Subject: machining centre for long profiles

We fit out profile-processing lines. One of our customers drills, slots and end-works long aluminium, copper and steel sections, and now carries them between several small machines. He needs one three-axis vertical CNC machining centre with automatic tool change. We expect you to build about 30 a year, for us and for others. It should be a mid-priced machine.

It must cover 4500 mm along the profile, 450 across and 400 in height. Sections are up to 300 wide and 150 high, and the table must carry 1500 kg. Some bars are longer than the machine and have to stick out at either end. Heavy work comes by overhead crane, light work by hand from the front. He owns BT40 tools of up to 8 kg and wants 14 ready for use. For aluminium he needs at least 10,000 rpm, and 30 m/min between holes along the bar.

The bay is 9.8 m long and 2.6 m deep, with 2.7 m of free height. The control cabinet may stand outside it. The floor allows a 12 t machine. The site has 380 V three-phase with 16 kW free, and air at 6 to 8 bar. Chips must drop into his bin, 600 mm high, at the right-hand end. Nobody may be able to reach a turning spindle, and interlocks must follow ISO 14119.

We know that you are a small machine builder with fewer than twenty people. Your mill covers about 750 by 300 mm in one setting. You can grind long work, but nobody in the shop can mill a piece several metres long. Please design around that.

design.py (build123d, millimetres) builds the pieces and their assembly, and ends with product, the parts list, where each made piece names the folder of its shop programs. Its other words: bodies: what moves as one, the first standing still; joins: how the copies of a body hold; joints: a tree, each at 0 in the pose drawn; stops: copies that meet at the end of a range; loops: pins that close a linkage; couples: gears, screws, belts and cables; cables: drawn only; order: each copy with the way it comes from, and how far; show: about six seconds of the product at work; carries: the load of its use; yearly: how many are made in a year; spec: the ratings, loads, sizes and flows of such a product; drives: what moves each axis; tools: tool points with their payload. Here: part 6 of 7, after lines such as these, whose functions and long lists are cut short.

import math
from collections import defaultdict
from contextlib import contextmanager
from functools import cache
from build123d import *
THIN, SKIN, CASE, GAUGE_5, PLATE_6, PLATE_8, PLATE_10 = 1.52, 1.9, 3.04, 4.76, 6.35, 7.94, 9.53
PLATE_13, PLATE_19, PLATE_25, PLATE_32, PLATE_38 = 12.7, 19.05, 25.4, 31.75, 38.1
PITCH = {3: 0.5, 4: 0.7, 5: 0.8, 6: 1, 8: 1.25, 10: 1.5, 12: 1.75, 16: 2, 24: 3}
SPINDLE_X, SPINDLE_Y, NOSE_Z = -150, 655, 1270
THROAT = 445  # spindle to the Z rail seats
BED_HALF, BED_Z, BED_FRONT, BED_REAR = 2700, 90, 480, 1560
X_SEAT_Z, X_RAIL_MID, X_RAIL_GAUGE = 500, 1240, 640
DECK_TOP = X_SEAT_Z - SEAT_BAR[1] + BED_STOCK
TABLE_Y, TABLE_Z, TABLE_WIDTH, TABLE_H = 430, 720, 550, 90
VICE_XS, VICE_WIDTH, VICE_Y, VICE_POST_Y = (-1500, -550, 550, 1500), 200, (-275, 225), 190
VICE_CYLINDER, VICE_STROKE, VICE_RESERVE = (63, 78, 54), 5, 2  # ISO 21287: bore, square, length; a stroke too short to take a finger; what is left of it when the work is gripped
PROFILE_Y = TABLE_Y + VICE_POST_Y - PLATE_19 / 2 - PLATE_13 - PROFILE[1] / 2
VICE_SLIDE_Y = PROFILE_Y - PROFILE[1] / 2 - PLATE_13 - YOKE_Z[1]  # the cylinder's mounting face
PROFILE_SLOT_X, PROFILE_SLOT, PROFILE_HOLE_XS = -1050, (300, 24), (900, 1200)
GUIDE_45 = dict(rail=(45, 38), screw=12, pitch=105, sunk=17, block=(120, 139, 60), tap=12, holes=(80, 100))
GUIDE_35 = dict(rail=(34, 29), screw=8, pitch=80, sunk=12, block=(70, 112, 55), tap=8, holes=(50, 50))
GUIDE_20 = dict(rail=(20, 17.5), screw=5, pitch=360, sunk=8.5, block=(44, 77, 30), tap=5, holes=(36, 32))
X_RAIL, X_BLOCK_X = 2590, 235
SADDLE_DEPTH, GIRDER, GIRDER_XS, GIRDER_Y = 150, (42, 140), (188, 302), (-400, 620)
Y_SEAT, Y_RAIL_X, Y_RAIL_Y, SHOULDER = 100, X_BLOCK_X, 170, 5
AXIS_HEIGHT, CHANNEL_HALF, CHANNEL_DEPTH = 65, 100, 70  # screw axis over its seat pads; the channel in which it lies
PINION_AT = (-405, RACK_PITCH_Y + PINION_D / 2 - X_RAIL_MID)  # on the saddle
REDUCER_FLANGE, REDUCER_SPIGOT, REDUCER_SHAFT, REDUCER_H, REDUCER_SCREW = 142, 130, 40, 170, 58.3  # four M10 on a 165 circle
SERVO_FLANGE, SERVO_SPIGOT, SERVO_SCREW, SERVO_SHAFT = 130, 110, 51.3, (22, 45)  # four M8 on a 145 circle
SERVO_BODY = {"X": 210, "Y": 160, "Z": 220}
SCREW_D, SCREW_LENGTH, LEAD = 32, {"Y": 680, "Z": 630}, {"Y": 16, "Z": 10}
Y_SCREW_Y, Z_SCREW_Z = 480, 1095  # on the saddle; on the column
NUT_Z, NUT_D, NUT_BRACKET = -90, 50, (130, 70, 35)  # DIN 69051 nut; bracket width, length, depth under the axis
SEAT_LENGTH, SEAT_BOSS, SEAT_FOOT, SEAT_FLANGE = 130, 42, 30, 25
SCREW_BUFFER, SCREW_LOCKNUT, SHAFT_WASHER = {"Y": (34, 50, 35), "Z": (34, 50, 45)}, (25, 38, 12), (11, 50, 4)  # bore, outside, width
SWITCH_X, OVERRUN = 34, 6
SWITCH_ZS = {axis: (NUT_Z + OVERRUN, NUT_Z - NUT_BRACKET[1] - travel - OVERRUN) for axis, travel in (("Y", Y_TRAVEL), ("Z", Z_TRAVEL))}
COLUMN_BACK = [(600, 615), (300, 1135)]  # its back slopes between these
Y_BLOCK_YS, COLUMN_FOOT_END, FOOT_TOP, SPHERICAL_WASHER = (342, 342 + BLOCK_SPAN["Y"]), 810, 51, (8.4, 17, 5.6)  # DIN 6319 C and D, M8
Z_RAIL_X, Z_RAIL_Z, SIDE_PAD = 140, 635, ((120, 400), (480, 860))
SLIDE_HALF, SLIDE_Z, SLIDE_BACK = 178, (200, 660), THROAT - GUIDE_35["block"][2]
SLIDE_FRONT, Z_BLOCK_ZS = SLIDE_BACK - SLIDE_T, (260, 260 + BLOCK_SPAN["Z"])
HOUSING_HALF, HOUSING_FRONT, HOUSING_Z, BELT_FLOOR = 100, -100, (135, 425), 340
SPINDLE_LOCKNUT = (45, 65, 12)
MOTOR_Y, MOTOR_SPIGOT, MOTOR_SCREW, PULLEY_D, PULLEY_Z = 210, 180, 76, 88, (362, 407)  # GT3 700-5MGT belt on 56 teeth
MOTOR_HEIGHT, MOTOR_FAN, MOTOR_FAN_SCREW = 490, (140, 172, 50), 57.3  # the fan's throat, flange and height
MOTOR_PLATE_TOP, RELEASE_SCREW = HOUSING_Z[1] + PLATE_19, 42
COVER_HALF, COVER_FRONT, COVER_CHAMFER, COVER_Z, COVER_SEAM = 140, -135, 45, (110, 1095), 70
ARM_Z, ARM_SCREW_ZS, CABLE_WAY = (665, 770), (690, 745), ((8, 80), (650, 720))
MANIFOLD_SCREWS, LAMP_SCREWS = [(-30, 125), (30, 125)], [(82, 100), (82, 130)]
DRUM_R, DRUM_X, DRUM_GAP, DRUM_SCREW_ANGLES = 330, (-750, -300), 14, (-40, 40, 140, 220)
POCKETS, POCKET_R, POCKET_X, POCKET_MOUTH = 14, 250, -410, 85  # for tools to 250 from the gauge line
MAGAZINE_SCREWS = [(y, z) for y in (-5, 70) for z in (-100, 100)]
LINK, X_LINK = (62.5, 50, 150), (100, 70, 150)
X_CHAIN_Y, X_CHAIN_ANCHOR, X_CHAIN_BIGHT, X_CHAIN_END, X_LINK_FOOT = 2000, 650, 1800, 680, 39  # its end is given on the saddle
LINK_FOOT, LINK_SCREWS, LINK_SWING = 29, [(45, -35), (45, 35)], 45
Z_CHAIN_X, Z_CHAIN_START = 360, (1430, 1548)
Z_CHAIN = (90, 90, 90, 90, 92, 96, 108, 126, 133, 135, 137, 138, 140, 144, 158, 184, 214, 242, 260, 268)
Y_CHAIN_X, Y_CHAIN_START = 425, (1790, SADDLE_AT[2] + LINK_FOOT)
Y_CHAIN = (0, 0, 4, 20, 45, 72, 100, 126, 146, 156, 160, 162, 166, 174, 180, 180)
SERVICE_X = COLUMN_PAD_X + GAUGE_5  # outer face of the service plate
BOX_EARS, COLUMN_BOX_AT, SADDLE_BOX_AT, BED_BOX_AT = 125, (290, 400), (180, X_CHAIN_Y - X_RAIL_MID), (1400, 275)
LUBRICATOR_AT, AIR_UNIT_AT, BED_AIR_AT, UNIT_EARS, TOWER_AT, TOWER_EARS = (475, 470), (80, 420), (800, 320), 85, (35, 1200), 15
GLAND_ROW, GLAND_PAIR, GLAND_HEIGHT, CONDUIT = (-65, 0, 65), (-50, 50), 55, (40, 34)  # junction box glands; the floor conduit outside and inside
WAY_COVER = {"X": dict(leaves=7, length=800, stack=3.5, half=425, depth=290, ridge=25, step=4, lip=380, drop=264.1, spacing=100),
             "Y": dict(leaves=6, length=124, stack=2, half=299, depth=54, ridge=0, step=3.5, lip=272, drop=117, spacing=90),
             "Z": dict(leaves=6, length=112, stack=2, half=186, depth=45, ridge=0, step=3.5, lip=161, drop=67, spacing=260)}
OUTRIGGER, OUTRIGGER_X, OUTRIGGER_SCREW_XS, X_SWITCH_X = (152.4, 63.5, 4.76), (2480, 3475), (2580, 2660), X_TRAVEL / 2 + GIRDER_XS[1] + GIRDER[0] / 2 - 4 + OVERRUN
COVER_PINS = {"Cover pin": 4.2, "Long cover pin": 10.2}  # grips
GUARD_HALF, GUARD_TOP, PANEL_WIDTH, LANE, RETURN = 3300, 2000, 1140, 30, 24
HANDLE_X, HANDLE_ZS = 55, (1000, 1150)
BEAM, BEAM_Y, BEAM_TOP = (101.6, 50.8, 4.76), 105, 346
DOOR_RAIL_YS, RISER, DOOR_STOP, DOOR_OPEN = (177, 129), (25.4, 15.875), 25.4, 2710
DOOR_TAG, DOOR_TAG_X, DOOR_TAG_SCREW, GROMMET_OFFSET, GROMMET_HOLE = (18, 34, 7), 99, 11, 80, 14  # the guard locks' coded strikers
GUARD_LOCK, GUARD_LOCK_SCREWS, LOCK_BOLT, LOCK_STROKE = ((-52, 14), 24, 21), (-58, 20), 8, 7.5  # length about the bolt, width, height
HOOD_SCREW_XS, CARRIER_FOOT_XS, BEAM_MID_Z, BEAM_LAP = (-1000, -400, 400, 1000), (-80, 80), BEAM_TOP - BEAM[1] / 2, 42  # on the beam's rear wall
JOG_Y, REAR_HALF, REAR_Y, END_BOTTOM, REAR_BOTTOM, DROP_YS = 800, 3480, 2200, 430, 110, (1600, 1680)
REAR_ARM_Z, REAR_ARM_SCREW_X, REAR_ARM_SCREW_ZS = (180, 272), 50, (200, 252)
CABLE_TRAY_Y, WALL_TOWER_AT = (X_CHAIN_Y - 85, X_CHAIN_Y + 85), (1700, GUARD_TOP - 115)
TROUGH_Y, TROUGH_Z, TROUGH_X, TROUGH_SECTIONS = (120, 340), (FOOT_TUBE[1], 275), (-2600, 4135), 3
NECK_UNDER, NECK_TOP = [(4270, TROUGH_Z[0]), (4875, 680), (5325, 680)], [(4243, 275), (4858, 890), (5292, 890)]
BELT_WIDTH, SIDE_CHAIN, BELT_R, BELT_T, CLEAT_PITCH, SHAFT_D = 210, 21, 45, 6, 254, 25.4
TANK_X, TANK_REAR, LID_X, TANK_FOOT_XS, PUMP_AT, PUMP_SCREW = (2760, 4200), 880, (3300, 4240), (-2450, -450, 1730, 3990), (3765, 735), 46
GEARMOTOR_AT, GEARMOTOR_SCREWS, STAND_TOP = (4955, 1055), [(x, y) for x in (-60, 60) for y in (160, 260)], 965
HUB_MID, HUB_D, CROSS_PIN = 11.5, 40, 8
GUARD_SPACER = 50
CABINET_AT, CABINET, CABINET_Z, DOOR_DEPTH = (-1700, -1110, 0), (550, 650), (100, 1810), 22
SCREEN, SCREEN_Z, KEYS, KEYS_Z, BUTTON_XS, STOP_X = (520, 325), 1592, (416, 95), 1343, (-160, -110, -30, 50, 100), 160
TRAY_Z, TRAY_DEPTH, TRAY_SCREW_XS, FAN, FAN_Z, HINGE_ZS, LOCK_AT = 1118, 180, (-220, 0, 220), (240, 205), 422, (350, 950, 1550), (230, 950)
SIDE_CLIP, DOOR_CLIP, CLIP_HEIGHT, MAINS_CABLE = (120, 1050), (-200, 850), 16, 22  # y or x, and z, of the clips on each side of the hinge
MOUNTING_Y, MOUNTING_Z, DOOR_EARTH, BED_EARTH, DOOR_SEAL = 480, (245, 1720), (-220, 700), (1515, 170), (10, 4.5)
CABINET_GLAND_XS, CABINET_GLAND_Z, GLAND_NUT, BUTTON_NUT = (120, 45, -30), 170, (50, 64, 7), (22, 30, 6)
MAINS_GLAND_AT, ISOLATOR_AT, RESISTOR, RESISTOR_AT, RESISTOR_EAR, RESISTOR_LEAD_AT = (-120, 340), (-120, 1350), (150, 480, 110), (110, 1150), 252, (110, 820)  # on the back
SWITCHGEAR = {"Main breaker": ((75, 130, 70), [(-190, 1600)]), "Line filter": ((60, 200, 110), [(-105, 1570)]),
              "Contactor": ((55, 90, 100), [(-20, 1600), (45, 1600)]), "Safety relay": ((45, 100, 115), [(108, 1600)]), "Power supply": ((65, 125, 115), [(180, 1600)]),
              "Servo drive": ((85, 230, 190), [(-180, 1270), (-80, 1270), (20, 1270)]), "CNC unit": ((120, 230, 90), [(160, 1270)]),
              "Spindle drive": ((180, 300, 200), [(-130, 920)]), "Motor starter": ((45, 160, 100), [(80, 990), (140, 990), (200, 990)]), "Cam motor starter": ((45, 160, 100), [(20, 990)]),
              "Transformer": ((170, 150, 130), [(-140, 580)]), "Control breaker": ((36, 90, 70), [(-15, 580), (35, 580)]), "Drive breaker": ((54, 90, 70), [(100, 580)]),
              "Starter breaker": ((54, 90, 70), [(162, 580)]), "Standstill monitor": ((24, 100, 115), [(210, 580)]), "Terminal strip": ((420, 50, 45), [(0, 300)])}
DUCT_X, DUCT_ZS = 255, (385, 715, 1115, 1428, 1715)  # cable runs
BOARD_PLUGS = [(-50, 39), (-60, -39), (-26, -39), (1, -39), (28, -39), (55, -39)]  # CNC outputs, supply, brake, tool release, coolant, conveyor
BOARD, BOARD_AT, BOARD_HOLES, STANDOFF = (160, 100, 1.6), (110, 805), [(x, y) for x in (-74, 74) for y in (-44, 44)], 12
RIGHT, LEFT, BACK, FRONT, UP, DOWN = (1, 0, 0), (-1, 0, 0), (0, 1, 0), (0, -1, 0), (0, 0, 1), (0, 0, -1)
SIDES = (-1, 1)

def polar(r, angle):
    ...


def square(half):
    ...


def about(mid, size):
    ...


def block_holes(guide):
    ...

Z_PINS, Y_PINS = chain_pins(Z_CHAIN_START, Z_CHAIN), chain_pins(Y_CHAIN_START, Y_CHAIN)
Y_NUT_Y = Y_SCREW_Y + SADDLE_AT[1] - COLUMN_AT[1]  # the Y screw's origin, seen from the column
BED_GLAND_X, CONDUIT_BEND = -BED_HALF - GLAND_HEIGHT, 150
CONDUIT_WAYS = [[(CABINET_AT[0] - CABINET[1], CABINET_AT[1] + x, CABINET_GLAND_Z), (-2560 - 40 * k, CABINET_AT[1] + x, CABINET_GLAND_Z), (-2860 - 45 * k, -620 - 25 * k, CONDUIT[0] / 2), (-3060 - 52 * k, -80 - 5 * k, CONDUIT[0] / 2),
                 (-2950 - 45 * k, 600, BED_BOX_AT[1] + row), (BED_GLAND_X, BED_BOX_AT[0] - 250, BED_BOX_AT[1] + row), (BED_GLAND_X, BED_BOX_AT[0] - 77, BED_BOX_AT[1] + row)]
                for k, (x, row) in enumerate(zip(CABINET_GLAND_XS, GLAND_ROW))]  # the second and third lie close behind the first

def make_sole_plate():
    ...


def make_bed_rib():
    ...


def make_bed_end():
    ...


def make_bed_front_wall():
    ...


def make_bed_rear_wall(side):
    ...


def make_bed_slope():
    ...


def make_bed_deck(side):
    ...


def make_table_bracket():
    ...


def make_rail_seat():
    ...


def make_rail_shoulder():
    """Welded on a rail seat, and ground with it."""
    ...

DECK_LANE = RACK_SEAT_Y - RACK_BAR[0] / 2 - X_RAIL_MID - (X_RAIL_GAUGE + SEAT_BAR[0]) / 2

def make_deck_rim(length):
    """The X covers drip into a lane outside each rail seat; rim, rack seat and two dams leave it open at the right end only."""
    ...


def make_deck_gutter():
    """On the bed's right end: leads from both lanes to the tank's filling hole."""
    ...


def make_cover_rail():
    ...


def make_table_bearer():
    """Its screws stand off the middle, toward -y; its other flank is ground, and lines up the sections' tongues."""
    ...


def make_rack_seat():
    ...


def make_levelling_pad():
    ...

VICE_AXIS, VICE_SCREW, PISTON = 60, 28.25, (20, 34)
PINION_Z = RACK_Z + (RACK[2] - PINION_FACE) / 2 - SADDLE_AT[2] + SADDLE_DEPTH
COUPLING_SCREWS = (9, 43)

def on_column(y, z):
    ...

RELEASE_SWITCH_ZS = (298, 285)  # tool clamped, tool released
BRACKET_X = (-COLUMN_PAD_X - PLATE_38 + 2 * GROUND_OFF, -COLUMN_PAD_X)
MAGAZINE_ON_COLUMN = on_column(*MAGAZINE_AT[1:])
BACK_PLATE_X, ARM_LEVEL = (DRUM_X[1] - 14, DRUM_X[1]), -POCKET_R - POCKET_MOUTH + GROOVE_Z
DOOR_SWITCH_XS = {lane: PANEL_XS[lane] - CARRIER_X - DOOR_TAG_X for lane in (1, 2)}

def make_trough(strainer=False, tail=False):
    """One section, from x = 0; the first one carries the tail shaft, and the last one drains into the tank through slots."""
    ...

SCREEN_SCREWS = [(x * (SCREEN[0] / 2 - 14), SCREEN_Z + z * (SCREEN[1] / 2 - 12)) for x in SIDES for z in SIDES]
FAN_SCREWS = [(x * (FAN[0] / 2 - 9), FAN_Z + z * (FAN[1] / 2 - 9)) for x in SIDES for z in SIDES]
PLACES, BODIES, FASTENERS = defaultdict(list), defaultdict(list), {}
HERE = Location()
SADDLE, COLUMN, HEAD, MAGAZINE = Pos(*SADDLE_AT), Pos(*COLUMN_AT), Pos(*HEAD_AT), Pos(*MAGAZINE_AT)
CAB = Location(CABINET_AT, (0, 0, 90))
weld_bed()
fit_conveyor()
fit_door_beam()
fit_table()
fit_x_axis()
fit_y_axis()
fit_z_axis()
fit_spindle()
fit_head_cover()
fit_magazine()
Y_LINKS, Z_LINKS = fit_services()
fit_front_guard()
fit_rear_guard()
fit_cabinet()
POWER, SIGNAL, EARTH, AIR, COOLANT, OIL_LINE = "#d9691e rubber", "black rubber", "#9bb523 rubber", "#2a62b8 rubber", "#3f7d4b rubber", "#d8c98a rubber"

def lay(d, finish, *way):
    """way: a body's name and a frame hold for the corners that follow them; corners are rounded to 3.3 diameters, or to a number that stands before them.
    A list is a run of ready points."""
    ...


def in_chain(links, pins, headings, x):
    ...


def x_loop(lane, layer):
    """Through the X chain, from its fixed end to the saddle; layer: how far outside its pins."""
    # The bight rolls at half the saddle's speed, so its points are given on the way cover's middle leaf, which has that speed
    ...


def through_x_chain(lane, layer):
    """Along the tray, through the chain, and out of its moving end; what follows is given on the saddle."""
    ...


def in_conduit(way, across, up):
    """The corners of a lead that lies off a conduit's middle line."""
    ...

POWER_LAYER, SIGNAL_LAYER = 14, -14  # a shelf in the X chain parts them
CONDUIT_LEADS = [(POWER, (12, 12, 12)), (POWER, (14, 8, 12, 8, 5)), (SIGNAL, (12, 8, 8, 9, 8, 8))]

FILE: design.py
def wire_cabinet():
    def terminal(name, k, side, shift):
        (_, height, _), places = SWITCHGEAR[name]
        x, z = places[k]
        return x + shift, z + side * height / 2, min(DUCT_ZS, key=lambda duct: (side * (duct - z) < 0, abs(duct - z)))

    strip, drives = "Terminal strip", [("Servo drive", k) for k in range(3)] + [("Spindle drive", 0)]
    starters, over_board = [("Cam motor starter", 0)] + [("Motor starter", k) for k in range(3)], MOUNTING_Y - 31
    safety, monitor = ("Safety relay", 0), ("Standstill monitor", 0)
    # Mains: through the first contactor from top to bottom, and through the second from bottom to top; every drive and starter hangs on the second one's top
    wires = [(10, POWER, ("Main breaker", 0, -1, 15), ("Line filter", 0, -1, 0)), (10, POWER, ("Line filter", 0, 1, 0), ("Contactor", 0, 1, 0)), (10, POWER, ("Contactor", 0, -1, -5), ("Contactor", 1, -1, 5))]
    wires += [(10, POWER, ("Contactor", 1, 1, 12 * k - 4), load) for k, load in enumerate((("Spindle drive", 0, 1, -12), ("Drive breaker", 0, -1, 0), ("Starter breaker", 0, -1, 0)))]
    wires += [(8, POWER, ("Drive breaker", 0, 1, 16 * (k - 1)), (*unit, 1, -12)) for k, unit in enumerate(drives[:3])]
    wires += [(8, POWER, ("Starter breaker", 0, 1, 0), (*starters[0], 1, -12))] + [(6, POWER, (*a, 1, 10), (*b, 1, -10)) for a, b in zip(starters, starters[1:])]
    wires += [(10 if k < 4 else 6, POWER, (*unit, -1, -6), (strip, 0, 1, -150 + 38 * k)) for k, unit in enumerate(drives + starters)]
    # Control supply
    wires += [(6, POWER, ("Main breaker", 0, -1, -20), ("Control breaker", 0, 1, 0)), (6, POWER, ("Control breaker", 0, -1, 0), ("Transformer", 0, -1, -50)),
              (6, POWER, ("Transformer", 0, -1, 50), ("Control breaker", 1, -1, 0)), (6, POWER, ("Control breaker", 1, 1, 8), ("Power supply", 0, 1, 0))]
    wires += [(5, SIGNAL, ("Power supply", 0, -1, shift), load) for shift, load in ((15, ("CNC unit", 0, 1, -40)), (-15, (*safety, -1, 0)), (0, (*monitor, 1, 6)))]
    # Stop circuit: coil and mirror contact of each contactor, the stop and torque-off inputs of each drive, the CNC's stop input, the guard locks' contacts and solenoids
    wires += [(5, SIGNAL, (*safety, 1, -8 - 8 * k), ("Contactor", k, 1, -20)) for k in range(2)] + [(5, SIGNAL, (*safety, -1, -18), (*unit, 1, 10)) for unit in drives]
    wires += [(5, SIGNAL, (*safety, -1, 14), ("CNC unit", 0, 1, 0)), (5, SIGNAL, (*safety, 1, 6), (strip, 0, 1, 190))]
    wires += [(6, POWER, ("Spindle drive", 0, -1, 20), (*monitor, 1, -6)), (5, SIGNAL, (*safety, 1, 16), (*monitor, -1, 6)), (5, SIGNAL, (*monitor, -1, -6), (strip, 0, 1, 145))]
    # Commands, encoders, inputs and outputs
    wires += [(6, SIGNAL, ("CNC unit", 0, -1, -40 + 12 * k), (*unit, 1 if k == 3 else -1, 25)) for k, unit in enumerate(drives)]
    wires += [(8, SIGNAL, (*unit, -1, -20), (strip, 0, 1, -131 + 38 * k)) for k, unit in enumerate(drives)] + [(10, SIGNAL, ("CNC unit", 0, -1, 26), (strip, 0, 1, 160))]
    for k, (d, finish, *ends) in enumerate(wires):
        (xa, za, duct_a), (xb, zb, duct_b) = (terminal(*end) for end in ends)
        y, riser = over_board if ends[0][:3:2] == ("Motor starter", -1) else MOUNTING_Y - 14 - 5 * (k % 4), math.copysign(DUCT_X, xa + xb)
        bends = [(xa, duct_a), (xb, duct_b)] if duct_a == duct_b else [(xa, duct_a), (riser, duct_a), (riser, duct_b), (xb, duct_b)]
        lay(d, finish, CAB, *[(x, y, z) for x, z in [(xa, za), *bends, (xb, zb)]])
    board_y, plugs = MOUNTING_Y - STANDOFF - 11, [(BOARD_AT[0] + x, BOARD_AT[1] + z) for x, z in BOARD_PLUGS]
    y = MOUNTING_Y - 20
    for (x, z), (name, k, side, shift) in zip(plugs, [("CNC unit", 0, -1, 10), ("Safety relay", 0, -1, 6), (strip, 0, 1, 130), (strip, 0, 1, 100), ("Motor starter", 1, -1, 12), ("Motor starter", 2, -1, 12)]):
        xb, zb, duct = terminal(name, k, side, shift)
        lay(5, SIGNAL, CAB, (x, board_y, z), (x, board_y - 45, z), (DUCT_X, board_y - 45, z), (DUCT_X, board_y - 45, duct), (xb, board_y - 45, duct), (xb, over_board, zb))
    under, door_x = SWITCHGEAR[strip][1][0][1] - SWITCHGEAR[strip][0][1] / 2, 45 - CABINET[0] / 2
    (mains_x, mains_z), (_, switch_z), (lead_x, lead_z), rear, over = MAINS_GLAND_AT, ISOLATOR_AT, RESISTOR_LEAD_AT, CABINET[1], MOUNTING_Z[1] + 45
    lay(MAINS_CABLE, SIGNAL, CAB, (mains_x, rear + 120, 11), (mains_x, rear + 120, mains_z), (mains_x, rear - 95, mains_z), (mains_x, rear - 50, switch_z - 200), (mains_x, rear - 50, switch_z - 45))
    x, z, _ = terminal("Main breaker", 0, 1, 0)
    lay(10, POWER, CAB, (mains_x, rear - 50, switch_z + 45), (mains_x, rear - 50, over), (x, y, over), (x, y, z))
    x, z, _ = terminal(strip, 0, 1, -182)
    lay(6, EARTH, CAB, (mains_x - 25, rear - 50, switch_z + 45), (mains_x - 25, rear - 50, over), (-238, y, over), (-238, y, DUCT_ZS[0]), (x, y, DUCT_ZS[0]), (x, y, z))
    to_resistor = lambda shift: [(lead_x + shift, rear - 60, over), (lead_x + shift, rear - 60, lead_z), (lead_x + shift, rear + 60, lead_z), (lead_x + shift, rear + 60, RESISTOR_AT[1] - RESISTOR[1] / 2)]
    x, z, duct = terminal("Spindle drive", 0, 1, 60)
    lay(8, POWER, CAB, (x, y, z), (x, y, duct), (238, y, duct), (238, y, over), *to_resistor(3))
    x, z, _ = terminal(*safety, 1, 0)
    lay(4, SIGNAL, CAB, (x, y - 20, z), (x, y - 20, over), *to_resistor(-4))  # its thermal switch
    for way, gland_x, (finish, leads) in zip(CONDUIT_WAYS, CABINET_GLAND_XS, CONDUIT_LEADS):
        for k, d in enumerate(leads):
            a, b = polar((CONDUIT[1] - d) / 2 - 1.5, 360 * (sum(leads[:k]) + d / 2) / sum(leads))
            *run, (end_x, end_y, end_z) = in_conduit(way, a, b)
            lay(d, EARTH if d == 5 else finish, CAB, (gland_x + a, y - 2 + b, under), (gland_x + a, y - 2 + b, CABINET_GLAND_Z + b), HERE, CONDUIT_BEND, *run[1:], (end_x, end_y + 22, end_z))

    def to_door(k):
        """Through the clip on the side, and down through the one on the door, so that the bundle twists as the door swings."""
        a, b = polar(7, 360 * k / 7)
        side, door = (THIN + CLIP_HEIGHT - CABINET[0] / 2 + a, SIDE_CLIP[0] + b), (DOOR_CLIP[0] + a, THIN + CLIP_HEIGHT + b)
        return [(door_x, 230, SIDE_CLIP[1] + 130), (*side, SIDE_CLIP[1] + 130), (*side, SIDE_CLIP[1] - 40), "cabinet door", (*door, DOOR_CLIP[1] + 40), (*door, DOOR_CLIP[1] - 60), (door[0], 100, DOOR_CLIP[1] - 60)]

    behind = lambda x, depth, z: [(DOOR_CLIP[0], 100, z), (x, 100, z), (x, depth, z)]
    on_tray = lambda x, start: [(DOOR_CLIP[0], 100, TRAY_Z + 70), (math.copysign(3, x), 100, TRAY_Z + 70), (math.copysign(3, x), -30, TRAY_Z + 70), (x, -30, TRAY_Z + 70), (x, -12, TRAY_Z + 40), (x, -12, TRAY_Z + 9), (x, start, TRAY_Z + 9)]
    leads = [(7, SIGNAL, ("CNC unit", 0, 1, 30), behind(0, 45, SCREEN_Z)), (6, SIGNAL, ("Safety relay", 0, -1, -6), behind(STOP_X, 45 - THIN, KEYS_Z)), (6, SIGNAL, ("CNC unit", 0, 1, 10), behind(BUTTON_XS[0], 45 - THIN, KEYS_Z)),
             (6, SIGNAL, ("Control breaker", 1, 1, -8), behind(-90, 60, FAN_Z)), (3.5, SIGNAL, ("CNC unit", 0, 1, 45), on_tray(-55, -27)), (3.5, SIGNAL, ("CNC unit", 0, 1, 52), on_tray(200, -38)),
             (5, EARTH, (strip, 0, 1, -195), [(DOOR_EARTH[0], THIN + 3.5, DOOR_EARTH[1] + 50), (DOOR_EARTH[0], THIN + 3.5, DOOR_EARTH[1] + 20)])]
    for k, (d, finish, source, end) in enumerate(leads):
        xa, za, duct = terminal(*source)
        lay(d, finish, CAB, (xa, y, za), (xa, y, duct), (door_x, y, duct), (door_x, 230, duct), *to_door(k), *end)
    for a, b in zip(BUTTON_XS, BUTTON_XS[1:]):
        lay(4, SIGNAL, "cabinet door", CAB, (a + 4, 45 - THIN, KEYS_Z), (a + 4, 75, KEYS_Z), (b - 4, 75, KEYS_Z), (b - 4, 45 - THIN, KEYS_Z))


def wire_bed():
    x, (y, z), (air_y, air_z) = BED_GLAND_X, BED_BOX_AT, BED_AIR_AT
    top, under, rear, switch_z = z + 85, z - 85, BED_REAR + 8, DECK_TOP + OUTRIGGER[1] + 22
    lay(5, SIGNAL, (x, y - 58, top), (x, y - 58, switch_z), (x, X_RAIL_MID, switch_z), (-X_SWITCH_X - 13, X_RAIL_MID, switch_z))
    lay(5, SIGNAL, (x, y - 44, top), (x, y - 44, DECK_TOP + 4), (X_SWITCH_X - 250, y - 44, DECK_TOP + 4), (X_SWITCH_X - 120, X_RAIL_MID, switch_z), (X_SWITCH_X - 13, X_RAIL_MID, switch_z))
    wall = SKIN - REAR_HALF + 25
    lay(6, SIGNAL, (x, y + 50, top), (x, y + 50, 440), (wall, WALL_TOWER_AT[0], 440), (wall, WALL_TOWER_AT[0], WALL_TOWER_AT[1] + 30))
    for k, (shut, lane) in enumerate(zip(DOOR_SWITCH_XS.values(), DOOR_RAIL_YS)):
        for s in SIDES:
            inside, hole, level, out = BEAM_MID_Z - 4 + 5 * s, s * (shut - GROMMET_OFFSET), BEAM_TOP + 16 + RISER[1] * (1 - k), (x + 6 * s, y - 56 + 8 * k)
            lay(5, SIGNAL, (*out, under), (*out, 110), (-GUARD_HALF - 50, y - 100, 400), (-GUARD_HALF - 50, 700, 400), (-GUARD_HALF - 50, lane, inside), (hole, lane, inside), (hole, lane, level), (s * (shut + GUARD_LOCK[0][0]), lane, level))
    lay(5, EARTH, (x + 12, y + 50, under), (x + 12, y + 50, 120), (x + 12, BED_EARTH[0], 120), (x + 12, BED_EARTH[0], BED_EARTH[1]), (x + 30, BED_EARTH[0] + 15, BED_EARTH[1] + 75), (-BED_HALF - 3.5, BED_EARTH[0] - 15, BED_EARTH[1] + 75), (-BED_HALF - 3.5, BED_EARTH[0], BED_EARTH[1] + 20))
    lay(6, SIGNAL, (x, y - 38, under), (x, y - 38, 120), (x + 35, air_y + 110, 120), (x + 35, air_y + 110, air_z + 30), (x + 35, air_y + 55, air_z + 30))
    lid, pump = TROUGH_Z[1] + GAUGE_5, (PUMP_AT[0] - 100, PUMP_AT[1], TROUGH_Z[1] + GAUGE_5 + 65)
    along_bed = lambda k: [(x - 5, y + 44 + 12 * k, under), (x - 5, y + 44 + 12 * k, 95 + 12 * k), (x - 5, rear, 95 + 12 * k), (x - 5, rear, 300 + 12 * k), (BED_HALF - 60, rear, 300 + 12 * k),
                           (BED_HALF + 60, rear, 250 + 12 * k), (TANK_X[0] + 420 + 40 * k, TANK_REAR + 40, lid + 6)]
    lay(8, SIGNAL, *along_bed(1), (3400, pump[1], lid + 6), (3560, *pump[1:]), pump)
    side = TROUGH_Y[1] + 12
    lay(8, SIGNAL, *along_bed(0), (3260, 420, lid + 6), (NECK_TOP[0][0] - 20, side, lid + 6), (NECK_TOP[1][0] - 40, side, NECK_TOP[1][1] - 50), (NECK_TOP[1][0] - 40, side, GEARMOTOR_AT[1]), (GEARMOTOR_AT[0] - 58, side, GEARMOTOR_AT[1]))
    # Two air mains run along the table's front, under its top; a tee leads to each vice
    air_x, main_y, vice_z = -BED_HALF - 29, TABLE_Y - TABLE_WIDTH / 2 - 12, TABLE_Z + PLATE_19 + VICE_AXIS
    for valve, level, port, aside in ((-22, TABLE_Z - 50, 10, 110), (-42, TABLE_Z - 35, VICE_CYLINDER[2] - 10, 122)):  # grip, let go
        lay(8, AIR, (air_x, air_y + valve, air_z + 50), (air_x, air_y + valve, level), (air_x, main_y, level), (VICE_XS[-1] - aside, main_y, level))
        for vice in VICE_XS:
            lay(8, AIR, (vice - aside, main_y, level), (vice - aside, main_y, TABLE_Z + 20), (vice - aside, VICE_SLIDE_Y + port, TABLE_Z + 20), (vice - aside, VICE_SLIDE_Y + port, vice_z), (vice - VICE_CYLINDER[1] / 2, VICE_SLIDE_Y + port, vice_z))
    lay(12, AIR, (air_x - 200, REAR_Y - 60, 6), (air_x - 200, air_y - 28, 6), (air_x, air_y - 28, 120), (air_x, air_y - 28, air_z - 65))  # from the shop's main
    for s in SIDES:
        for layer in about(0, X_LINK[1] - 8):
            lay(8, "black plastic", x_loop(s * (X_LINK[2] / 2 - 4), layer))


def from_bed_box(gland, angle, lane, layer):
    """Out of a rear gland of the bed's box, in which the lead lies at that angle, and on through the X chain."""
    a, b = polar(11, angle)
    x, y, z = BED_GLAND_X + a, BED_BOX_AT[0], BED_BOX_AT[1] + GLAND_ROW[gland] + b
    floor = REAR_ARM_Z[1] + SKIN + 15 - layer / 2
    return [(x, y + 55, z), (x, y + 125, z), (x - 40, y + 400, floor), (x - 40, X_CHAIN_Y + lane, floor), (X_CHAIN_ANCHOR - 400, X_CHAIN_Y + lane, floor), *through_x_chain(lane, layer)]

def wire_carriages():
    x, y, z = SADDLE_BOX_AT[0] - 55, SADDLE_BOX_AT[1], -GAUGE_5 - GLAND_HEIGHT
    x_sockets, y_sockets = ((REDUCER_H - SADDLE_DEPTH + SERVO_BODY["X"] + a, Y_SCREW_Y + SEAT_LENGTH + SERVO_BODY["Y"] + a) for a in (-30, 20))
    box_x, (box_y, box_z) = SERVICE_X + GLAND_HEIGHT, COLUMN_BOX_AT
    for (d, finish), (up, back), s in zip(((12, POWER), (8, SIGNAL)), (x_sockets, y_sockets), SIDES):
        lay(d, finish, "saddle", SADDLE, (x, y - 65 + 8 * s, z), (PINION_AT[0], y - 65 + 8 * s, z), (PINION_AT[0], y - 65 + 8 * s, up), (PINION_AT[0], PINION_AT[1] + 88, up))
        lay(d, finish, "saddle", SADDLE, (x, y + 8 * s, z), (-110, y + 8 * s, z), (-110, back, 230), (0, back, 230), (0, back, Y_SEAT + 88))
        up = Z_SCREW_Z + SEAT_LENGTH + SERVO_BODY["Z"] + (20 if s > 0 else -30)
        lay(d, finish, "column", COLUMN, (box_x + 8 * s, box_y - 65, box_z + 55), (box_x + 8 * s, box_y - 65, 880), (215, 100 + 8 * s, 1120), (215, 100 + 8 * s, 1270), (145, 8 * s, 1290), (145, 8 * s, up), (88, 0, up))
    for k, (along, up) in enumerate(zip(*SWITCH_ZS.values())):
        lane, level = -81 - 7 * k, Y_SEAT - CHANNEL_DEPTH + 20
        lay(5, SIGNAL, "saddle", SADDLE, (x, y + 58 + 12 * k, z), (lane, y + 58 + 12 * k, z), (lane, y + 58 + 12 * k, level), (lane, Y_SCREW_Y + along, level), (-SWITCH_X - 13, Y_SCREW_Y + along, level))
        level = CHANNEL_DEPTH - 20
        lay(5, SIGNAL, "column", COLUMN, (box_x - 6 + 12 * k, box_y - 77, box_z + 55), (box_x - 6 + 12 * k, box_y - 77, 870), (205, 130 + 7 * k, 1090), (205, 130 + 7 * k, 1240), (lane, 130 + 7 * k, 1240), (lane, level, 1240),
            (lane, level, Z_SCREW_Z + up), (-SWITCH_X - 13, level, Z_SCREW_Z + up))
    tower_x, tower_z = SERVICE_X + 35, TOWER_AT[1] + 30
    lay(5, SIGNAL, "column", COLUMN, (box_x, box_y - 53, box_z + 55), (box_x, box_y - 53, 900), (tower_x + 10, TOWER_AT[0], 1100), (tower_x + 10, TOWER_AT[0], tower_z))
    lay(5, SIGNAL, "column", COLUMN, (box_x, box_y + 85, box_z + 50), (box_x, LUBRICATOR_AT[0] - 45, box_z + 50))
    lay(5, SIGNAL, "column", COLUMN, (box_x - 8, box_y - 85, box_z + 50), (box_x - 8, AIR_UNIT_AT[0] + 55, box_z + 50))
    rear, left, (drum_y, drum_z) = COLUMN_BACK[0][0] + 45, BRACKET_X[0] - 35, MAGAZINE_ON_COLUMN
    lay(12, SIGNAL, "column", COLUMN, (box_x, box_y + 85, box_z - 50), (box_x, rear, box_z - 50), (left, rear, box_z - 50), (left, rear, drum_z + 100), (left, drum_y + 95, drum_z + 100))

    y_run = lambda lane: in_chain(Y_LINKS, Y_PINS, Y_CHAIN, Y_CHAIN_X + lane)
    z_run = lambda lane: in_chain(Z_LINKS, Z_PINS, Z_CHAIN, Z_CHAIN_X + lane)
    turn_y, y_end_z, (z_start_y, _) = Y_PINS[0][0] - X_RAIL_MID - 75, on_column(*Y_PINS[-1])[1], on_column(*Z_PINS[0])
    into_y = lambda lane, level: [(Y_CHAIN_X + lane, turn_y, level), (Y_CHAIN_X + lane, turn_y, LINK_FOOT), y_run(lane), "column", COLUMN]
    # To the saddle's box: X and Y servos, their encoders, the Y switches
    for d, finish, source, gland, shift in ((12, POWER, (0, 0, -55, POWER_LAYER), 0, -8), (12, POWER, (0, 120, -37, POWER_LAYER), 0, 8), (8, SIGNAL, (2, 0, -55, SIGNAL_LAYER), 1, -10), (8, SIGNAL, (2, 60, -37, SIGNAL_LAYER), 1, 0), (6, SIGNAL, (2, 120, 36, SIGNAL_LAYER), 2, 0)):
        lay(d, finish, *from_bed_box(*source), (320, y + GLAND_ROW[gland] + shift, z), (SADDLE_BOX_AT[0] + 55, y + GLAND_ROW[gland] + shift, z))
    # Unbroken to the column's box: Z servo, spindle, changer, inputs and outputs, two encoders
    across = lambda x_lane, lane: [(Y_CHAIN_X + lane, y + x_lane, -80), *into_y(lane, -80)]
    for k, (d, finish, source, lane) in enumerate(((12, POWER, (0, 240, -19, POWER_LAYER), -56), (14, POWER, (1, 90, -1, POWER_LAYER), -41), (12, POWER, (1, 270, 17, POWER_LAYER), -26),
                                                   (12, SIGNAL, (2, 180, 17, SIGNAL_LAYER), -12), (8, SIGNAL, (2, 245, -19, SIGNAL_LAYER), 0), (8, SIGNAL, (2, 300, -1, SIGNAL_LAYER), 10))):
        gland_y = box_y - GLAND_ROW[k // 2] + (8, -8)[k % 2]
        lay(d, finish, *from_bed_box(*source), *across(source[2], lane), (Y_CHAIN_X + lane, gland_y, y_end_z), (box_x, gland_y, y_end_z), (box_x, gland_y, box_z - 55))
    end_y, way_z, inside = Z_PINS[-1][0] - SPINDLE_Y, CABLE_WAY[1][0] + 31, COVER_HALF - 20
    to_head = lambda lane, dy, dz: [z_run(lane), "head", HEAD, (Z_CHAIN_X + lane, end_y, way_z + dz), (Z_CHAIN_X - 120, end_y + dy, way_z + dz), (inside, end_y + dy, way_z + dz)]
    up_column = lambda lane, dx, dy: ["column", COLUMN, (box_x + dx, box_y + 65 + dy, box_z + 55), (box_x + dx, box_y + 65 + dy, 525), (Z_CHAIN_X + lane, z_start_y, 575)]
    motor_box = MOTOR_PLATE_TOP + 430
    lay(14, POWER, *up_column(-22, 0, -8), *to_head(-22, 0, 0), (inside, end_y, motor_box + 20), (inside, 100, motor_box + 20), (50, 100, motor_box + 20))
    fan_y, fan_z = MOTOR_Y - MOTOR_FAN[0] / 2 - 4, MOTOR_PLATE_TOP + MOTOR_HEIGHT + 25
    lay(5, SIGNAL, "head", HEAD, (0, fan_y - 45, motor_box + 49), (0, fan_y - 45, fan_z), (0, fan_y, fan_z))
    lay(8, SIGNAL, *up_column(-40, -8, 9), *to_head(-40, 14, 8), (inside, end_y + 14, motor_box - 20), (inside, 100, motor_box - 20), (50, 100, motor_box - 20))
    lay(6, SIGNAL, *up_column(0, 8, 9), *to_head(0, 14, -4), (inside, end_y + 14, 200), (inside, 130, 200), (inside, 130, HOUSING_Z[0]))
    for k, level in enumerate(RELEASE_SWITCH_ZS):
        level += MOTOR_PLATE_TOP
        lay(4, SIGNAL, *up_column(8 + 5 * k, 13 - 26 * k, -2), *to_head(8 + 5 * k, -11 - 5 * k, -3), (inside, 60, way_z + 14), (inside, 0, level), (62, 0, level))
    air_x, air_top = SERVICE_X + 29, AIR_UNIT_AT[1] + 50
    lay(8, AIR, "column", COLUMN, (air_x, AIR_UNIT_AT[0] + 25, air_top), (air_x, AIR_UNIT_AT[0] + 25, 540), (Z_CHAIN_X + 22, z_start_y, 540), *to_head(22, -13, 6), (inside, 0, way_z + 6), (50, 0, way_z + 6))
    lay(8, AIR, "column", COLUMN, (air_x, AIR_UNIT_AT[0] - 28, AIR_UNIT_AT[1] - 65), (air_x, AIR_UNIT_AT[0] - 28, 290), (air_x, rear - 80, 290), (air_x, rear + 20, 330), (left, rear + 20, 330),
        (left, rear + 20, drum_z + 120), (left, drum_y + 95, drum_z + 120))  # tips the pocket
    # One oil line to each carriage; it goes on by metering tees to every block, and to the nut or the pinion's felt
    oil_y, oil_low, oil_high, spare = LUBRICATOR_AT[0], LUBRICATOR_AT[1] - 72, LUBRICATOR_AT[1] + 72, 58
    sole, x_end, lane, half = -SADDLE_DEPTH - 12, X_BLOCK_X - GUIDE_45["block"][1] / 2, X_RAIL_GAUGE / 2 - 35, GUIDE_35["block"][1] / 2
    y_side, z_side, (front, back), (low, high), behind = Y_RAIL_X - 35, Z_RAIL_X - 35, Y_BLOCK_YS, Z_BLOCK_ZS, SLIDE_BACK + 15
    for s in SIDES:
        lay(4, OIL_LINE, "saddle", SADDLE, (x_end, s * lane, sole), (-x_end, s * lane, sole))
        lay(4, OIL_LINE, "column", COLUMN, (s * 260, back - half, -15), (s * 260, front + half, -15))
        lay(4, OIL_LINE, "head", HEAD, (s * 115, behind, high - half), (s * 115, behind, low + half))
    lay(4, OIL_LINE, "saddle", SADDLE, (x_end, lane - 5, sole), (x_end - 25, lane - 5, sole), (x_end - 25, 5 - lane, sole), (x_end, 5 - lane, sole))
    lay(4, OIL_LINE, "saddle", SADDLE, (-x_end, lane + 70, sole), (-125, lane + 70, sole), (-125, 650, sole), (PINION_AT[0], 650, sole - 40), (PINION_AT[0], PINION_AT[1] + 80, sole - 40))
    lay(4, OIL_LINE, "column", COLUMN, (y_side, front, -18), (-y_side, front, -18))
    lay(4, OIL_LINE, "column", COLUMN, (y_side, front + 20, -18), (35, front + 20, -18), (35, Y_NUT_Y + NUT_Z - NUT_BRACKET[1], -18))
    lay(4, OIL_LINE, "head", HEAD, (z_side, behind, low), (-z_side, behind, low))
    lay(4, OIL_LINE, "head", HEAD, (z_side, behind, high + 7), (40, behind, high + 7), (10, THROAT - 31, high + 7))
    lay(4, OIL_LINE, "column", COLUMN, (260, oil_y + 30, oil_low), (260, oil_y + 30, 330), (260, COLUMN_FOOT_END + 25, 330), (260, COLUMN_FOOT_END + 25, -15), (260, Y_BLOCK_YS[1] + GUIDE_35["block"][1] / 2, -15))
    lay(4, OIL_LINE, "saddle", SADDLE, (X_BLOCK_X + 35, X_RAIL_GAUGE / 2 + 60, sole), (X_BLOCK_X + 35, 650, sole), (Y_CHAIN_X + spare, 650, sole), (Y_CHAIN_X + spare, 545, -58), *into_y(spare, -58),
        (Y_CHAIN_X + spare, 380, y_end_z), (300, 380, y_end_z), (300, 380, 300), (300, oil_y - 15, 350), (300, oil_y - 15, oil_low))
    lay(4, OIL_LINE, "column", COLUMN, (300, oil_y, oil_high), (300, oil_y, 570), (Z_CHAIN_X + spare, z_start_y, 570), *to_head(spare, 8, -14)[:-1], (inside + 20, end_y + 8, way_z - 14), (inside, end_y + 70, way_z + 20), (inside, SLIDE_BACK + 20, way_z + 20), (inside, SLIDE_BACK + 20, Z_BLOCK_ZS[1] + GUIDE_35["block"][1] / 2))
    floor, (unit_y, unit_z) = REAR_ARM_Z[1] + SKIN + 8, BED_AIR_AT
    lay(10, AIR, (-BED_HALF - 29, unit_y + 30, unit_z + 50), (-BED_HALF - 29, unit_y + 30, 425), (-BED_HALF - 140, unit_y + 150, 425), (-BED_HALF - 140, BED_REAR, 425), (-BED_HALF - 140, X_CHAIN_Y + 36, floor),
        (X_CHAIN_ANCHOR - 400, X_CHAIN_Y + 36, floor), *through_x_chain(36, POWER_LAYER), *across(36, 22),
        (Y_CHAIN_X + 22, AIR_UNIT_AT[0] + 28, y_end_z), (air_x, AIR_UNIT_AT[0] + 28, y_end_z), (air_x, AIR_UNIT_AT[0] + 28, AIR_UNIT_AT[1] - 65))
    outlet = TROUGH_Z[1] + GAUGE_5 + 22
    lay(12, COOLANT, (PUMP_AT[0], PUMP_AT[1] + 85, outlet), (PUMP_AT[0], PUMP_AT[1] + 230, outlet), (BED_HALF + 60, BED_REAR + 220, floor), (100, BED_REAR + 220, floor), (100, BED_REAR + 300, 400), (100, X_CHAIN_Y + 54, 400),
        *through_x_chain(54, POWER_LAYER), *across(54, 45), (Y_CHAIN_X + 45, z_start_y, y_end_z), (Y_CHAIN_X + 45, z_start_y, 380), (Z_CHAIN_X + 45, z_start_y, 540),
        *to_head(45, -5, -14), (inside, end_y - 5, HOUSING_Z[0] - 18), (inside, MANIFOLD_SCREWS[0][1], HOUSING_Z[0] - 18), (70, MANIFOLD_SCREWS[0][1], HOUSING_Z[0] - 18))


wire_cabinet()
wire_bed()
wire_carriages()


# ---------------------------------------------------------------- the pieces

WHITE, DARK, ORANGE, BLACK = "#e6e7e5 paint", "#39434d paint", "#e06a1c paint", "#17181a paint"
MILD, SHEET, IRON = "mild steel S235", "steel DC01", "cast iron"
PIECES = {}


def made(material, finish, *names):
    PIECES.update({name: {"folder": name.lower().replace(" ", "_").replace("-", "_"), "material": material, "finish": finish} for name in names})


def bought(what, finish, material, parts, threads=None):
    """parts: the name and the grams of each piece of the unit; threads: those of the pieces that have any."""
    for name, grams in parts.items():
        PIECES[name] = {"bought": what, "finish": finish, "material": material, "grams": grams, **({"threads": threads[name]} if name in (threads or {}) else {})}


def thread(d, starts, way, length, male=False, pitch=None):
    return [{"male": male, "d": d, "pitch": pitch or PITCH[d], "from": list(p), "to": [round(a + b * length, 3) for a, b in zip(p, way)]} for p in starts]


def block_threads(guide):
    return thread(guide["tap"], [(x, y, guide["block"][2]) for x, y in block_holes(guide)], DOWN, 1.8 * guide["tap"])


made(MILD, DARK, "Sole plate", "Bed rib", "Bed end", "Bed front wall", "Left bed rear wall", "Right bed rear wall", "Bed slope", "Left bed deck", "Right bed deck", "Table bracket",
     "Table bearer", "Rail seat", "Rack seat", "Outrigger", "Drive plate", "Saddle tray", "Z slide", "Motor plate", "Cover post", "Post foot", "Magazine bracket", "Service plate", "Y chain wing", "Z chain wing",
     "Trough", "Strainer trough", "Trough end", "Trough lid", "Tank foot", "Tank tie", "Tank", "Tank lid", "Neck floor", "Neck side", "Neck cover", "Track bar", "Knee track", "Tail plate", "Take-up plate",
     "Motor stand", "Guard post", "Switch riser", "Leg", "Leg brace", "Leg stay", "Leg cap", "Leg stem", "Castor plate", "Take-up lug", "Take-up guide", "Vice base", "Vice post", "Vice foot",
     "Rail shoulder", "Deck rim", "Deck dam", "Deck gutter", "Cover rail", "Chip plate", "Screw hood", "Tail trough", "Tank end", "Upper knee guide", "Lower knee guide")
made(MILD, WHITE, "Left door beam", "Right door beam", "Beam arm", "Rail riser", "Panel carrier", "Panel rib", "Panel pad", "Pane strip", "Apron hanger", "Rear arm", "Rear arm foot", "Middle door carrier", "Centre door carrier", "Cabinet floor", "Cabinet roof")
made(MILD, "blackened steel", "Levelling pad", "X stop", "Jack block", "Motor seat", "Tail seat", "Nut bracket", "Bearing cap")
made(MILD, "steel", "Tail shaft", "Head shaft", "Belt sprocket", "Tail sprocket")
made(MILD, ORANGE, "Chain arm")
made(IRON, DARK, "Saddle", "Column", "Head housing")
made(IRON, "cast iron", "Table section")
made(SHEET, WHITE, "Front panel", "Left centre door", "Right centre door", "Left front end wall", "Right front end wall", "Hatch cover", "Left rear end wall", "Right rear end wall", "Rear panel", "Apron", "Rail hood",
     "Cable tray", "Drum", "Drum lid", "Cabinet side", "Cabinet back", "Cabinet door", "Supply plate", "Air baffle", "Keyboard tray")
made(SHEET, ORANGE, "Head hood", "Head wing", "Head side", "Head lid")
made(SHEET, DARK, "Rack hood", "Neck hatch", "Chain guard face", "Chain guard back", "Chain guard rim")
made(SHEET, BLACK, "Button plate")
made("galvanised steel DX51D", "zinc steel", "Mounting plate")
made("aluminium 6061-T6", "aluminium", "Soft jaw", "Moving jaw")
made("PC", "clear", "Window pane")
made("FR4", "green", "Relay board")

bought("linear guide 45, flanged blocks", "steel", "bearing steel", {"X rail": 26800, "X block": 2800}, {"X block": block_threads(GUIDE_45)})
bought("linear guide 35, high blocks", "steel", "bearing steel", {"Cross rail": 5800, "Long cross rail": 6750, "Cross block": 1500}, {"Cross block": block_threads(GUIDE_35)})
bought("linear guide 20", "steel", "bearing steel", {"Middle door rail": 4100, "Centre door rail": 6500, "Door block": 320}, {"Door block": block_threads(GUIDE_20)})
bought("helical rack and pinion set, module 3, 22 teeth, hardened", "steel", "steel", {"Rack": 5800, "Pinion": 560})
bought("planetary reducer 10:1, frame 142, 450 Nm, taper roller output bearings for 15 kN radial", "aluminium", "steel", {"Reducer": 11500, "Reducer output": 4700, "Reducer input": 600},
       {"Reducer": thread(10, [(x, y, 0) for x, y in square(REDUCER_SCREW)], UP, 18) + thread(8, [(x, y, REDUCER_H) for x, y in square(SERVO_SCREW)], DOWN, 18),
        "Reducer output": thread(10, [(0, 0, PINION_Z)], UP, 22)})
bought("shaft end washer 11 x 50 x 4", "blackened steel", "steel", {"Shaft washer": 58})
bought("pinion oiler with felt pad, module 3", "black plastic", "PA6", {"Pinion oiler": 45})
for axis, rating, grams in (("X", "3 kW 14.3 Nm", 10500), ("Y", "2 kW 9.6 Nm", 8000), ("Z", "3 kW 14.3 Nm with 24 V brake", 12500)):
    bought(f"AC servo motor 130, 380 V {rating}, absolute encoder", BLACK, "steel", {f"{axis} servo": grams, f"{axis} servo rotor": round(grams * 0.38, -2)})
for axis in LEAD:
    bought(f"ball screw {SCREW_D} x {LEAD[axis]}, C3, with nut", "steel", "bearing steel", {f"{axis} ball screw": 4200, f"{axis} ball nut": 950}, {f"{axis} ball screw": thread(25, [(0, 0, 44)], DOWN, 16, True, 1.5)})
bought("angular contact bearing 25TAC62", "steel", "bearing steel", {"Thrust bearing inner ring": 70, "Thrust bearing outer ring": 180})
PIECES.update({f"Tail bearing {ring} ring": {"bought": "BEARING 6204"} for ring in ("inner", "outer")})
bought("circlip DIN 471 20 x 1.2", "blackened steel", "spring steel", {"Circlip": 1.3})
PIECES["Circlip"]["flexible"] = True
bought("precision locknut M25x1.5", "blackened steel", "steel", {"Screw locknut": 60}, {"Screw locknut": thread(25, [(0, 0, 0)], UP, SCREW_LOCKNUT[2], pitch=1.5)})
bought("disc coupling 20/22, clamp hubs", "aluminium", "aluminium", {"Coupling": 290}, {"Coupling": thread(5, [(18, -0.75, z) for z in COUPLING_SCREWS], FRONT, 12)})
bought("polyurethane ring buffer", "#c9a227 plastic", "polyurethane", {"Screw buffer": 44})
bought("polyurethane ring buffer, long", "#c9a227 plastic", "polyurethane", {"Long screw buffer": 57})
bought("polyurethane buffer pad 80 x 47 x 25, 90 Shore A", "#c9a227 plastic", "polyurethane", {"X buffer": 115})
bought("polyurethane door buffer", "black plastic", "polyurethane", {"Door stop": 12})
bought("inductive limit switch, range 8, 24 V 0.2 W", "black plastic", "PBT", {"Limit switch": 60})
bought("guard locking switch to ISO 14119, coded, spring to lock, solenoid to release, holds 1000 N, 24 V 6 W", "red plastic", "steel", {"Door switch": 190, "Door bolt": 9})
bought("self-adhesive glide pad 9 x 40 x 5", "white plastic", "PA6", {"Door glide": 1.5})
bought("coded striker for a guard lock", "stainless steel", "stainless steel", {"Door tag": 28}, {"Door tag": thread(4, [(0, s * DOOR_TAG_SCREW, 0) for s in SIDES], DOWN, DOOR_TAG[2])})
bought("rubber grommet 8 x 14", "black rubber", "rubber", {"Grommet": 1.5})
bought("rubber edge trim", "black rubber", "rubber", {"Edge trim": 5})
bought("junction box IP65 with terminals and glands", DARK, "steel", {"Junction box": 2400})
for axis, cover in WAY_COVER.items():
    bought(f"telescopic way cover {2 * cover['half']} wide", "stainless steel", "stainless steel", {f"{axis} cover leaf {k + 1}": {"X": 15500, "Y": 1150, "Z": 730}[axis] for k in range(cover["leaves"])})
for name, grip in COVER_PINS.items():
    bought(f"shoulder screw ISO 7379 10 x {round(grip)}, M8", "blackened steel", "steel", {name: 18}, {name: thread(8, [(0, 0, 0)], DOWN, 10, True)})
bought("energy chain 50 x 150, pitch 62.5", "black plastic", "PA6-GF30", {"Chain link": 110, "Chain pin bracket": 75, "Chain eye bracket": 75, "Long chain eye bracket": 125})
bought("energy chain 70 x 150, pitch 100, R 175, 30 links with a shelf, self-supporting to 2.5 m, and two end brackets with strain relief", "black plastic", "PA6-GF30", {"X chain fixed end": 100, "X chain moving end": 100})
bought("spherical washer with seat DIN 6319 M8", "blackened steel", "steel", {"Spherical washer": 7})
bought("T-slot nut DIN 508 M12 x 18", "blackened steel", "steel", {"T-nut": 80}, {"T-nut": thread(12, [(0, 0, -10)], UP, 20)})
bought("guided compact air cylinder ISO 21287 63 x 5 with yoke, double acting, with piloted check valve", "aluminium", "aluminium", {"Vice cylinder": 700, "Vice ram": 520}, {"Vice cylinder": thread(8, [(x, y, 0) for x, y in square(VICE_SCREW)], UP, 14)})
bought("aluminium box profile 120 x 100 x 6", "aluminium", "aluminium", {"Profile": 23500})
PIECES["Profile"]["prop"] = True
bought("BT40 belt-driven spindle cartridge 120, 12000 rpm", "steel", "steel", {"Spindle cartridge": 19000, "Spindle shaft": 4100, "Drawbar": 900, "Disc springs": 900, "Spindle bearing outer rings": 330, "Spindle bearing inner rings": 190},
       {"Spindle shaft": thread(45, [(0, 0, 421)], DOWN, 16, True, 1.5)})
bought("precision locknut M45x1.5", "blackened steel", "steel", {"Spindle locknut": 160}, {"Spindle locknut": thread(45, [(0, 0, 0)], UP, SPINDLE_LOCKNUT[2], pitch=1.5)})
bought("timing pulley 56-5MGT, bore 45", "blackened steel", "steel", {"Spindle pulley": 1500})
bought("timing pulley 56-5MGT, bore 32", "blackened steel", "steel", {"Motor pulley": 1750})
bought("timing belt GT3 700-5MGT-40", "black rubber", "rubber", {"Spindle belt": 110})
bought("spindle servo motor 380 V 7.5 kW 48 Nm with encoder", BLACK, "steel", {"Spindle motor": 49000, "Spindle motor rotor": 20000},
       {"Spindle motor": thread(4, [(x, y, MOTOR_HEIGHT) for x, y in square(MOTOR_FAN_SCREW)], DOWN, 10), "Spindle motor rotor": thread(10, [(0, 0, PULLEY_Z[0] - MOTOR_PLATE_TOP)], UP, 22)})
bought("axial fan 150, 230 V 35 W", BLACK, "aluminium", {"Spindle fan": 800})
bought("air-over-oil tool release cylinder 35 kN, 6 bar, spring return, with clamped and released switches", "aluminium", "aluminium", {"Release cylinder": 4200, "Release ram": 1900, "Release switch": 8})
bought("BT40 ER32 collet chuck with pull stud and 16 mm end mill", "steel", "steel", {"Tool holder": 1600})
bought("coolant manifold with three jointed hoses", "#2a62b8 plastic", "acetal (POM)", {"Coolant nozzles": 300})
bought("LED machine lamp 24 V 9 W", "white plastic", "aluminium", {"Work lamp": 650})
bought("tool changer BT40, 14 pockets, with index gearmotor 380 V 0.2 kW, cam box and motor 380 V 0.55 kW", "#b9bcbe paint", "steel",
       {"Magazine frame": 62000, "Magazine disc": 22000, "Tool pocket": 450, "Cam box": 58000, "Arm sleeve": 3500, "Change arm": 4930, "Arm latch": 35},
       {"Magazine frame": thread(12, [(BRACKET_X[0], y, z) for y, z in MAGAZINE_SCREWS], LEFT, 26)
        + [t for a in DRUM_SCREW_ANGLES for t in thread(5, [(sum(BACK_PLATE_X) / 2, *polar(DRUM_R - THIN, a))], (0, *polar(-1, a)), 12)]})
bought("slideway lubricator 2 l, 24 V 20 W", "#c8c83c plastic", "PC", {"Lubricator": 2800})
bought("air service unit with valves and pressure switch, 24 V 8 W", "#8a8f94 paint", "aluminium", {"Air unit": 1300, "Pressure switch": 60})
bought("signal tower 24 V 6 W", "white plastic", "PC", {"Signal tower": 450})
bought("bow handle 150", "black plastic", "PA6-GF30", {"Door handle": 75}, {"Door handle": thread(6, [(s * (HANDLE_ZS[1] - HANDLE_ZS[0]) / 2, 0, 0) for s in SIDES], UP, 14)})
bought("hinged steel belt on two side chains, 210 wide, with cleats", "blackened steel", "steel", {"Conveyor belt": 120000})
bought("flange bearing UCFL205-16", DARK, "cast iron", {"Flange bearing": 480, "Bearing insert": 190}, {"Bearing insert": thread(6, [(SHAFT_D / 2, 0, 31.5)], RIGHT, 4.2)})
bought("geared motor 380 V 0.2 kW, 10 rpm, torque limiter at 60 Nm", DARK, "steel", {"Conveyor gearmotor": 10500, "Conveyor gearmotor shaft": 1200})
bought("sprocket 08B, 14 teeth, keyed", "blackened steel", "steel", {"Motor sprocket": 170}, {"Motor sprocket": thread(6, [(11, 0, -HUB_MID)], RIGHT, 9)})
bought("sprocket 08B, 28 teeth, cross-drilled", "blackened steel", "steel", {"Head sprocket": 520})
bought("plain bush 3/4 x 7/8 x 1/2 inch, graphite-plugged bronze", "brass", "phosphor bronze", {"Tail bush": 11})
bought("weld-on hub, bore 1 inch, cross-drilled", "steel", "mild steel S235", {"Sprocket hub": 135})
bought("heavy washer DIN 7349 M12", "zinc steel", "steel", {"Heavy washer": 27})
bought("hexagon spacer M6 x 50, male and female", "zinc steel", "steel", {"Guard spacer": 32}, {"Guard spacer": thread(6, [(0, 0, 0)], DOWN, 10, True) + thread(6, [(0, 0, GUARD_SPACER)], DOWN, 14)})
bought("roller chain 08B", "blackened steel", "steel", {"Roller chain": 650})
bought("swivel castor 80 with top plate", "zinc steel", "steel", {"Castor": 620})
bought("swivel castor 80 with top plate", "white plastic", "PA6", {"Castor wheel": 130})
bought("immersion coolant pump 380 V 0.25 kW with thermal protector", BLACK, "cast iron", {"Coolant pump": 9000})
for name, what, grams in (("Main breaker", "moulded-case breaker 400 V 40 A", 900), ("Line filter", "line filter 400 V 42 A", 1500), ("Contactor", "contactor 400 V 40 A, coil 24 V, with mirror contact", 650), ("Safety relay", "safety relay 24 V, two channels, with instant and 4 s delayed contacts", 400),
                          ("Power supply", "power supply 230 V to 24 V 10 A 240 W", 1000), ("Servo drive", "servo drive 380 V 3 kW, 12 A, peak 36 A, with safe torque off", 2900), ("CNC unit", "CNC controller 24 V 40 W", 1800),
                          ("Spindle drive", "spindle drive 380 V 11 kW, 25 A, peak 38 A, with safe torque off", 7500), ("Motor starter", "motor starter 400 V with motor protective circuit breaker 0.55 to 0.8 A", 600), ("Transformer", "control transformer 380 V to 230 V 630 VA", 10000),
                          ("Control breaker", "circuit breaker 400 V 4 A, two poles", 220), ("Drive breaker", "circuit breaker 400 V 25 A, three poles", 340),
                          ("Cam motor starter", "motor starter 400 V with motor protective circuit breaker 1.1 to 1.6 A", 600), ("Starter breaker", "circuit breaker 400 V 6 A, three poles, curve D", 340),
                          ("Standstill monitor", "standstill monitor 24 V, senses the spindle motor's voltage", 200), ("Terminal strip", "terminal strip 400 V 41 A with earth bar", 1100)):
    bought(what, "#9a9fa3 plastic", "PA6", {name: grams})
bought("panel monitor 21.5 inch, 24 V 30 W", "black plastic", "aluminium", {"Screen bezel": 4600}, {"Screen bezel": thread(5, [(x, 0, z - SCREEN_Z) for x, z in SCREEN_SCREWS], FRONT, 9)})
bought("panel monitor 21.5 inch, 24 V 30 W", "#3c86b4 plastic", "glass", {"Screen glass": 900})
bought("braking resistor 40 ohm 1000 W in a ventilated cage, with thermal switch", "zinc steel", "steel", {"Braking resistor": 4800})
for name, finish, grams in (("Isolator", "#9a9fa3 plastic", 350), ("Isolator handle", "red plastic", 80)):
    bought("main switch 400 V 63 A with earth terminal, terminal covers and padlockable handle", finish, "PA6", {name: grams}, {"Isolator handle": thread(22, [(0, 0, 0)], DOWN, 16, True, 1.5)})
bought("rubber grommet 14 x 20", "black rubber", "rubber", {"Wall grommet": 1.7})
bought("double-sided foam tape 8 x 1", "black foam", "foam", {"Screen tape": 4})
bought("filter fan 230 V 20 W", "#d9dad6 plastic", "ABS", {"Filter fan": 1100}, {"Filter fan": thread(5, [(x, 0, z - FAN_Z) for x, z in FAN_SCREWS], FRONT, 9)})
for name, what, finish in (("Push button", "push button 22 mm, 24 V", "#8fb59a plastic"), ("Stop button", "emergency stop button 22 mm, 24 V, two break contacts", "red plastic"), ("Door lock", "quarter-turn cabinet lock 22 mm", "black plastic")):
    bought(what, finish, "PA6", {name: {"Stop button": 70}.get(name, 30)}, {name: thread(22, [(0, 0, 0)], DOWN, 16, True, 1.5)})
bought("quarter-turn cabinet lock 22 mm", "zinc steel", "steel", {"Lock cam": 38})
bought("self-adhesive foam seal 10 x 4.5", "black foam", "foam", {"Door seal": 30})
bought("ring nut M22x1.5", "black plastic", "PA6", {"Button nut": 3}, {"Button nut": thread(22, [(0, 0, 0)], UP, BUTTON_NUT[2], pitch=1.5)})
bought("push-in conduit gland M50x1.5", "black plastic", "PA6", {"Conduit gland": 60}, {"Conduit gland": thread(50, [(0, 0, 0)], DOWN, 14, True, 1.5)})
bought("cable gland M50x1.5 with strain relief for 22", "black plastic", "PA6", {"Mains gland": 85}, {"Mains gland": thread(50, [(0, 0, 0)], DOWN, 14, True, 1.5)})
bought("self-adhesive cable clip 22", "black plastic", "PA6", {"Cable clip": 6})
bought("earth ring lug M5 with toothed lock washer", "zinc steel", "copper", {"Earth lug": 4})
bought("corrugated conduit 40", "black plastic", "PA6", {"Floor conduit": 700, "Motor conduit": 730, "Signal conduit": 760})
bought("locknut M50x1.5", "black plastic", "PA6", {"Gland nut": 9}, {"Gland nut": thread(50, [(0, 0, 0)], UP, GLAND_NUT[2], pitch=1.5)})
bought("USB keyboard 5 V", "black plastic", "ABS", {"Keyboard": 550})
bought("USB mouse 5 V", "black plastic", "ABS", {"Mouse": 95})
bought("weld-on hinge 80 with drive-in pin", WHITE, "steel", {"Hinge wall leaf": 45, "Hinge door leaf": 45, "Hinge pin": 26})
bought("eye bolt DIN 580 M16", "zinc steel", "steel", {"Eye bolt": 290}, {"Eye bolt": thread(16, [(0, 0, 0)], DOWN, 27, True)})
bought("levelling foot M16", "zinc steel", "steel", {"Cabinet foot": 620}, {"Cabinet foot": thread(16, [(0, 0, 135)], DOWN, 105, True)})

OVER_WORK, IN_WORK = -260, -335
SHOW = [{"move": {"X": PROFILE_SLOT_X - PROFILE_SLOT[0] / 2 - SPINDLE_X, "Y": round(PROFILE_Y - SPINDLE_Y, 1), "Z": OVER_WORK, "magazine": 360 / POCKETS * 2, "conveyor": 60}, "seconds": 1.6},
        {"move": {"Z": IN_WORK, "spindle": 720, "conveyor": 80}, "seconds": 0.5},
        {"move": {"X": PROFILE_SLOT_X + PROFILE_SLOT[0] / 2 - SPINDLE_X, "spindle": 2880, "conveyor": 120}, "seconds": 1.4, "steady": True},
        {"move": {"Z": OVER_WORK, "spindle": 3240}, "seconds": 0.4},
        {"move": {"X": PROFILE_HOLE_XS[1] - SPINDLE_X, "conveyor": 220}, "seconds": 3.2},
        {"move": {"Z": IN_WORK, "spindle": 4320}, "seconds": 0.6},
        {"move": {"Z": 0, "spindle": 5040}, "seconds": 1},
        {"move": {"X": 0, "Y": 0, "conveyor": 360}, "seconds": 2}]

if __name__ == "__main__":
    assembly = Compound(children=[
        *[at * make_sole_plate() for at in PLACES["Sole plate"]],  # Sole plate
        *[at * make_bed_rib() for at in PLACES["Bed rib"]],  # Bed rib
        *[at * make_bed_end() for at in PLACES["Bed end"]],  # Bed end
        *[at * make_bed_front_wall() for at in PLACES["Bed front wall"]],  # Bed front wall
        *[at * make_bed_rear_wall(-1) for at in PLACES["Left bed rear wall"]],  # Left bed rear wall
        *[at * make_bed_slope() for at in PLACES["Bed slope"]],  # Bed slope
        *[at * make_bed_deck(-1) for at in PLACES["Left bed deck"]],  # Left bed deck
        *[at * make_bed_rear_wall(1) for at in PLACES["Right bed rear wall"]],  # Right bed rear wall
        *[at * make_bed_deck(1) for at in PLACES["Right bed deck"]],  # Right bed deck
        *[at * make_table_bracket() for at in PLACES["Table bracket"]],  # Table bracket
        *[at * make_table_bearer() for at in PLACES["Table bearer"]],  # Table bearer
        *[at * make_rail_seat() for at in PLACES["Rail seat"]],  # Rail seat
        *[at * make_rail_shoulder() for at in PLACES["Rail shoulder"]],  # Rail shoulder
        *[at * make_rack_seat() for at in PLACES["Rack seat"]],  # Rack seat
        *[at * make_deck_rim(2 * BED_HALF) for at in PLACES["Deck rim"]],  # Deck rim
        *[at * make_deck_rim(DECK_LANE) for at in PLACES["Deck dam"]],  # Deck dam
        *[at * make_deck_gutter() for at in PLACES["Deck gutter"]],  # Deck gutter
        *[at * make_cover_rail() for at in PLACES["Cover rail"]],  # Cover rail
        *[at * make_levelling_pad() for at in PLACES["Levelling pad"]],  # Levelling pad
        *[at * make_trough() for at in PLACES["Trough"]],  # Trough
        *[at * make_trough(tail=True) for at in PLACES["Tail trough"]],  # Tail trough
        *[at * make_trough(strainer=True) for at in PLACES["Strainer trough"]],  # Strainer trough
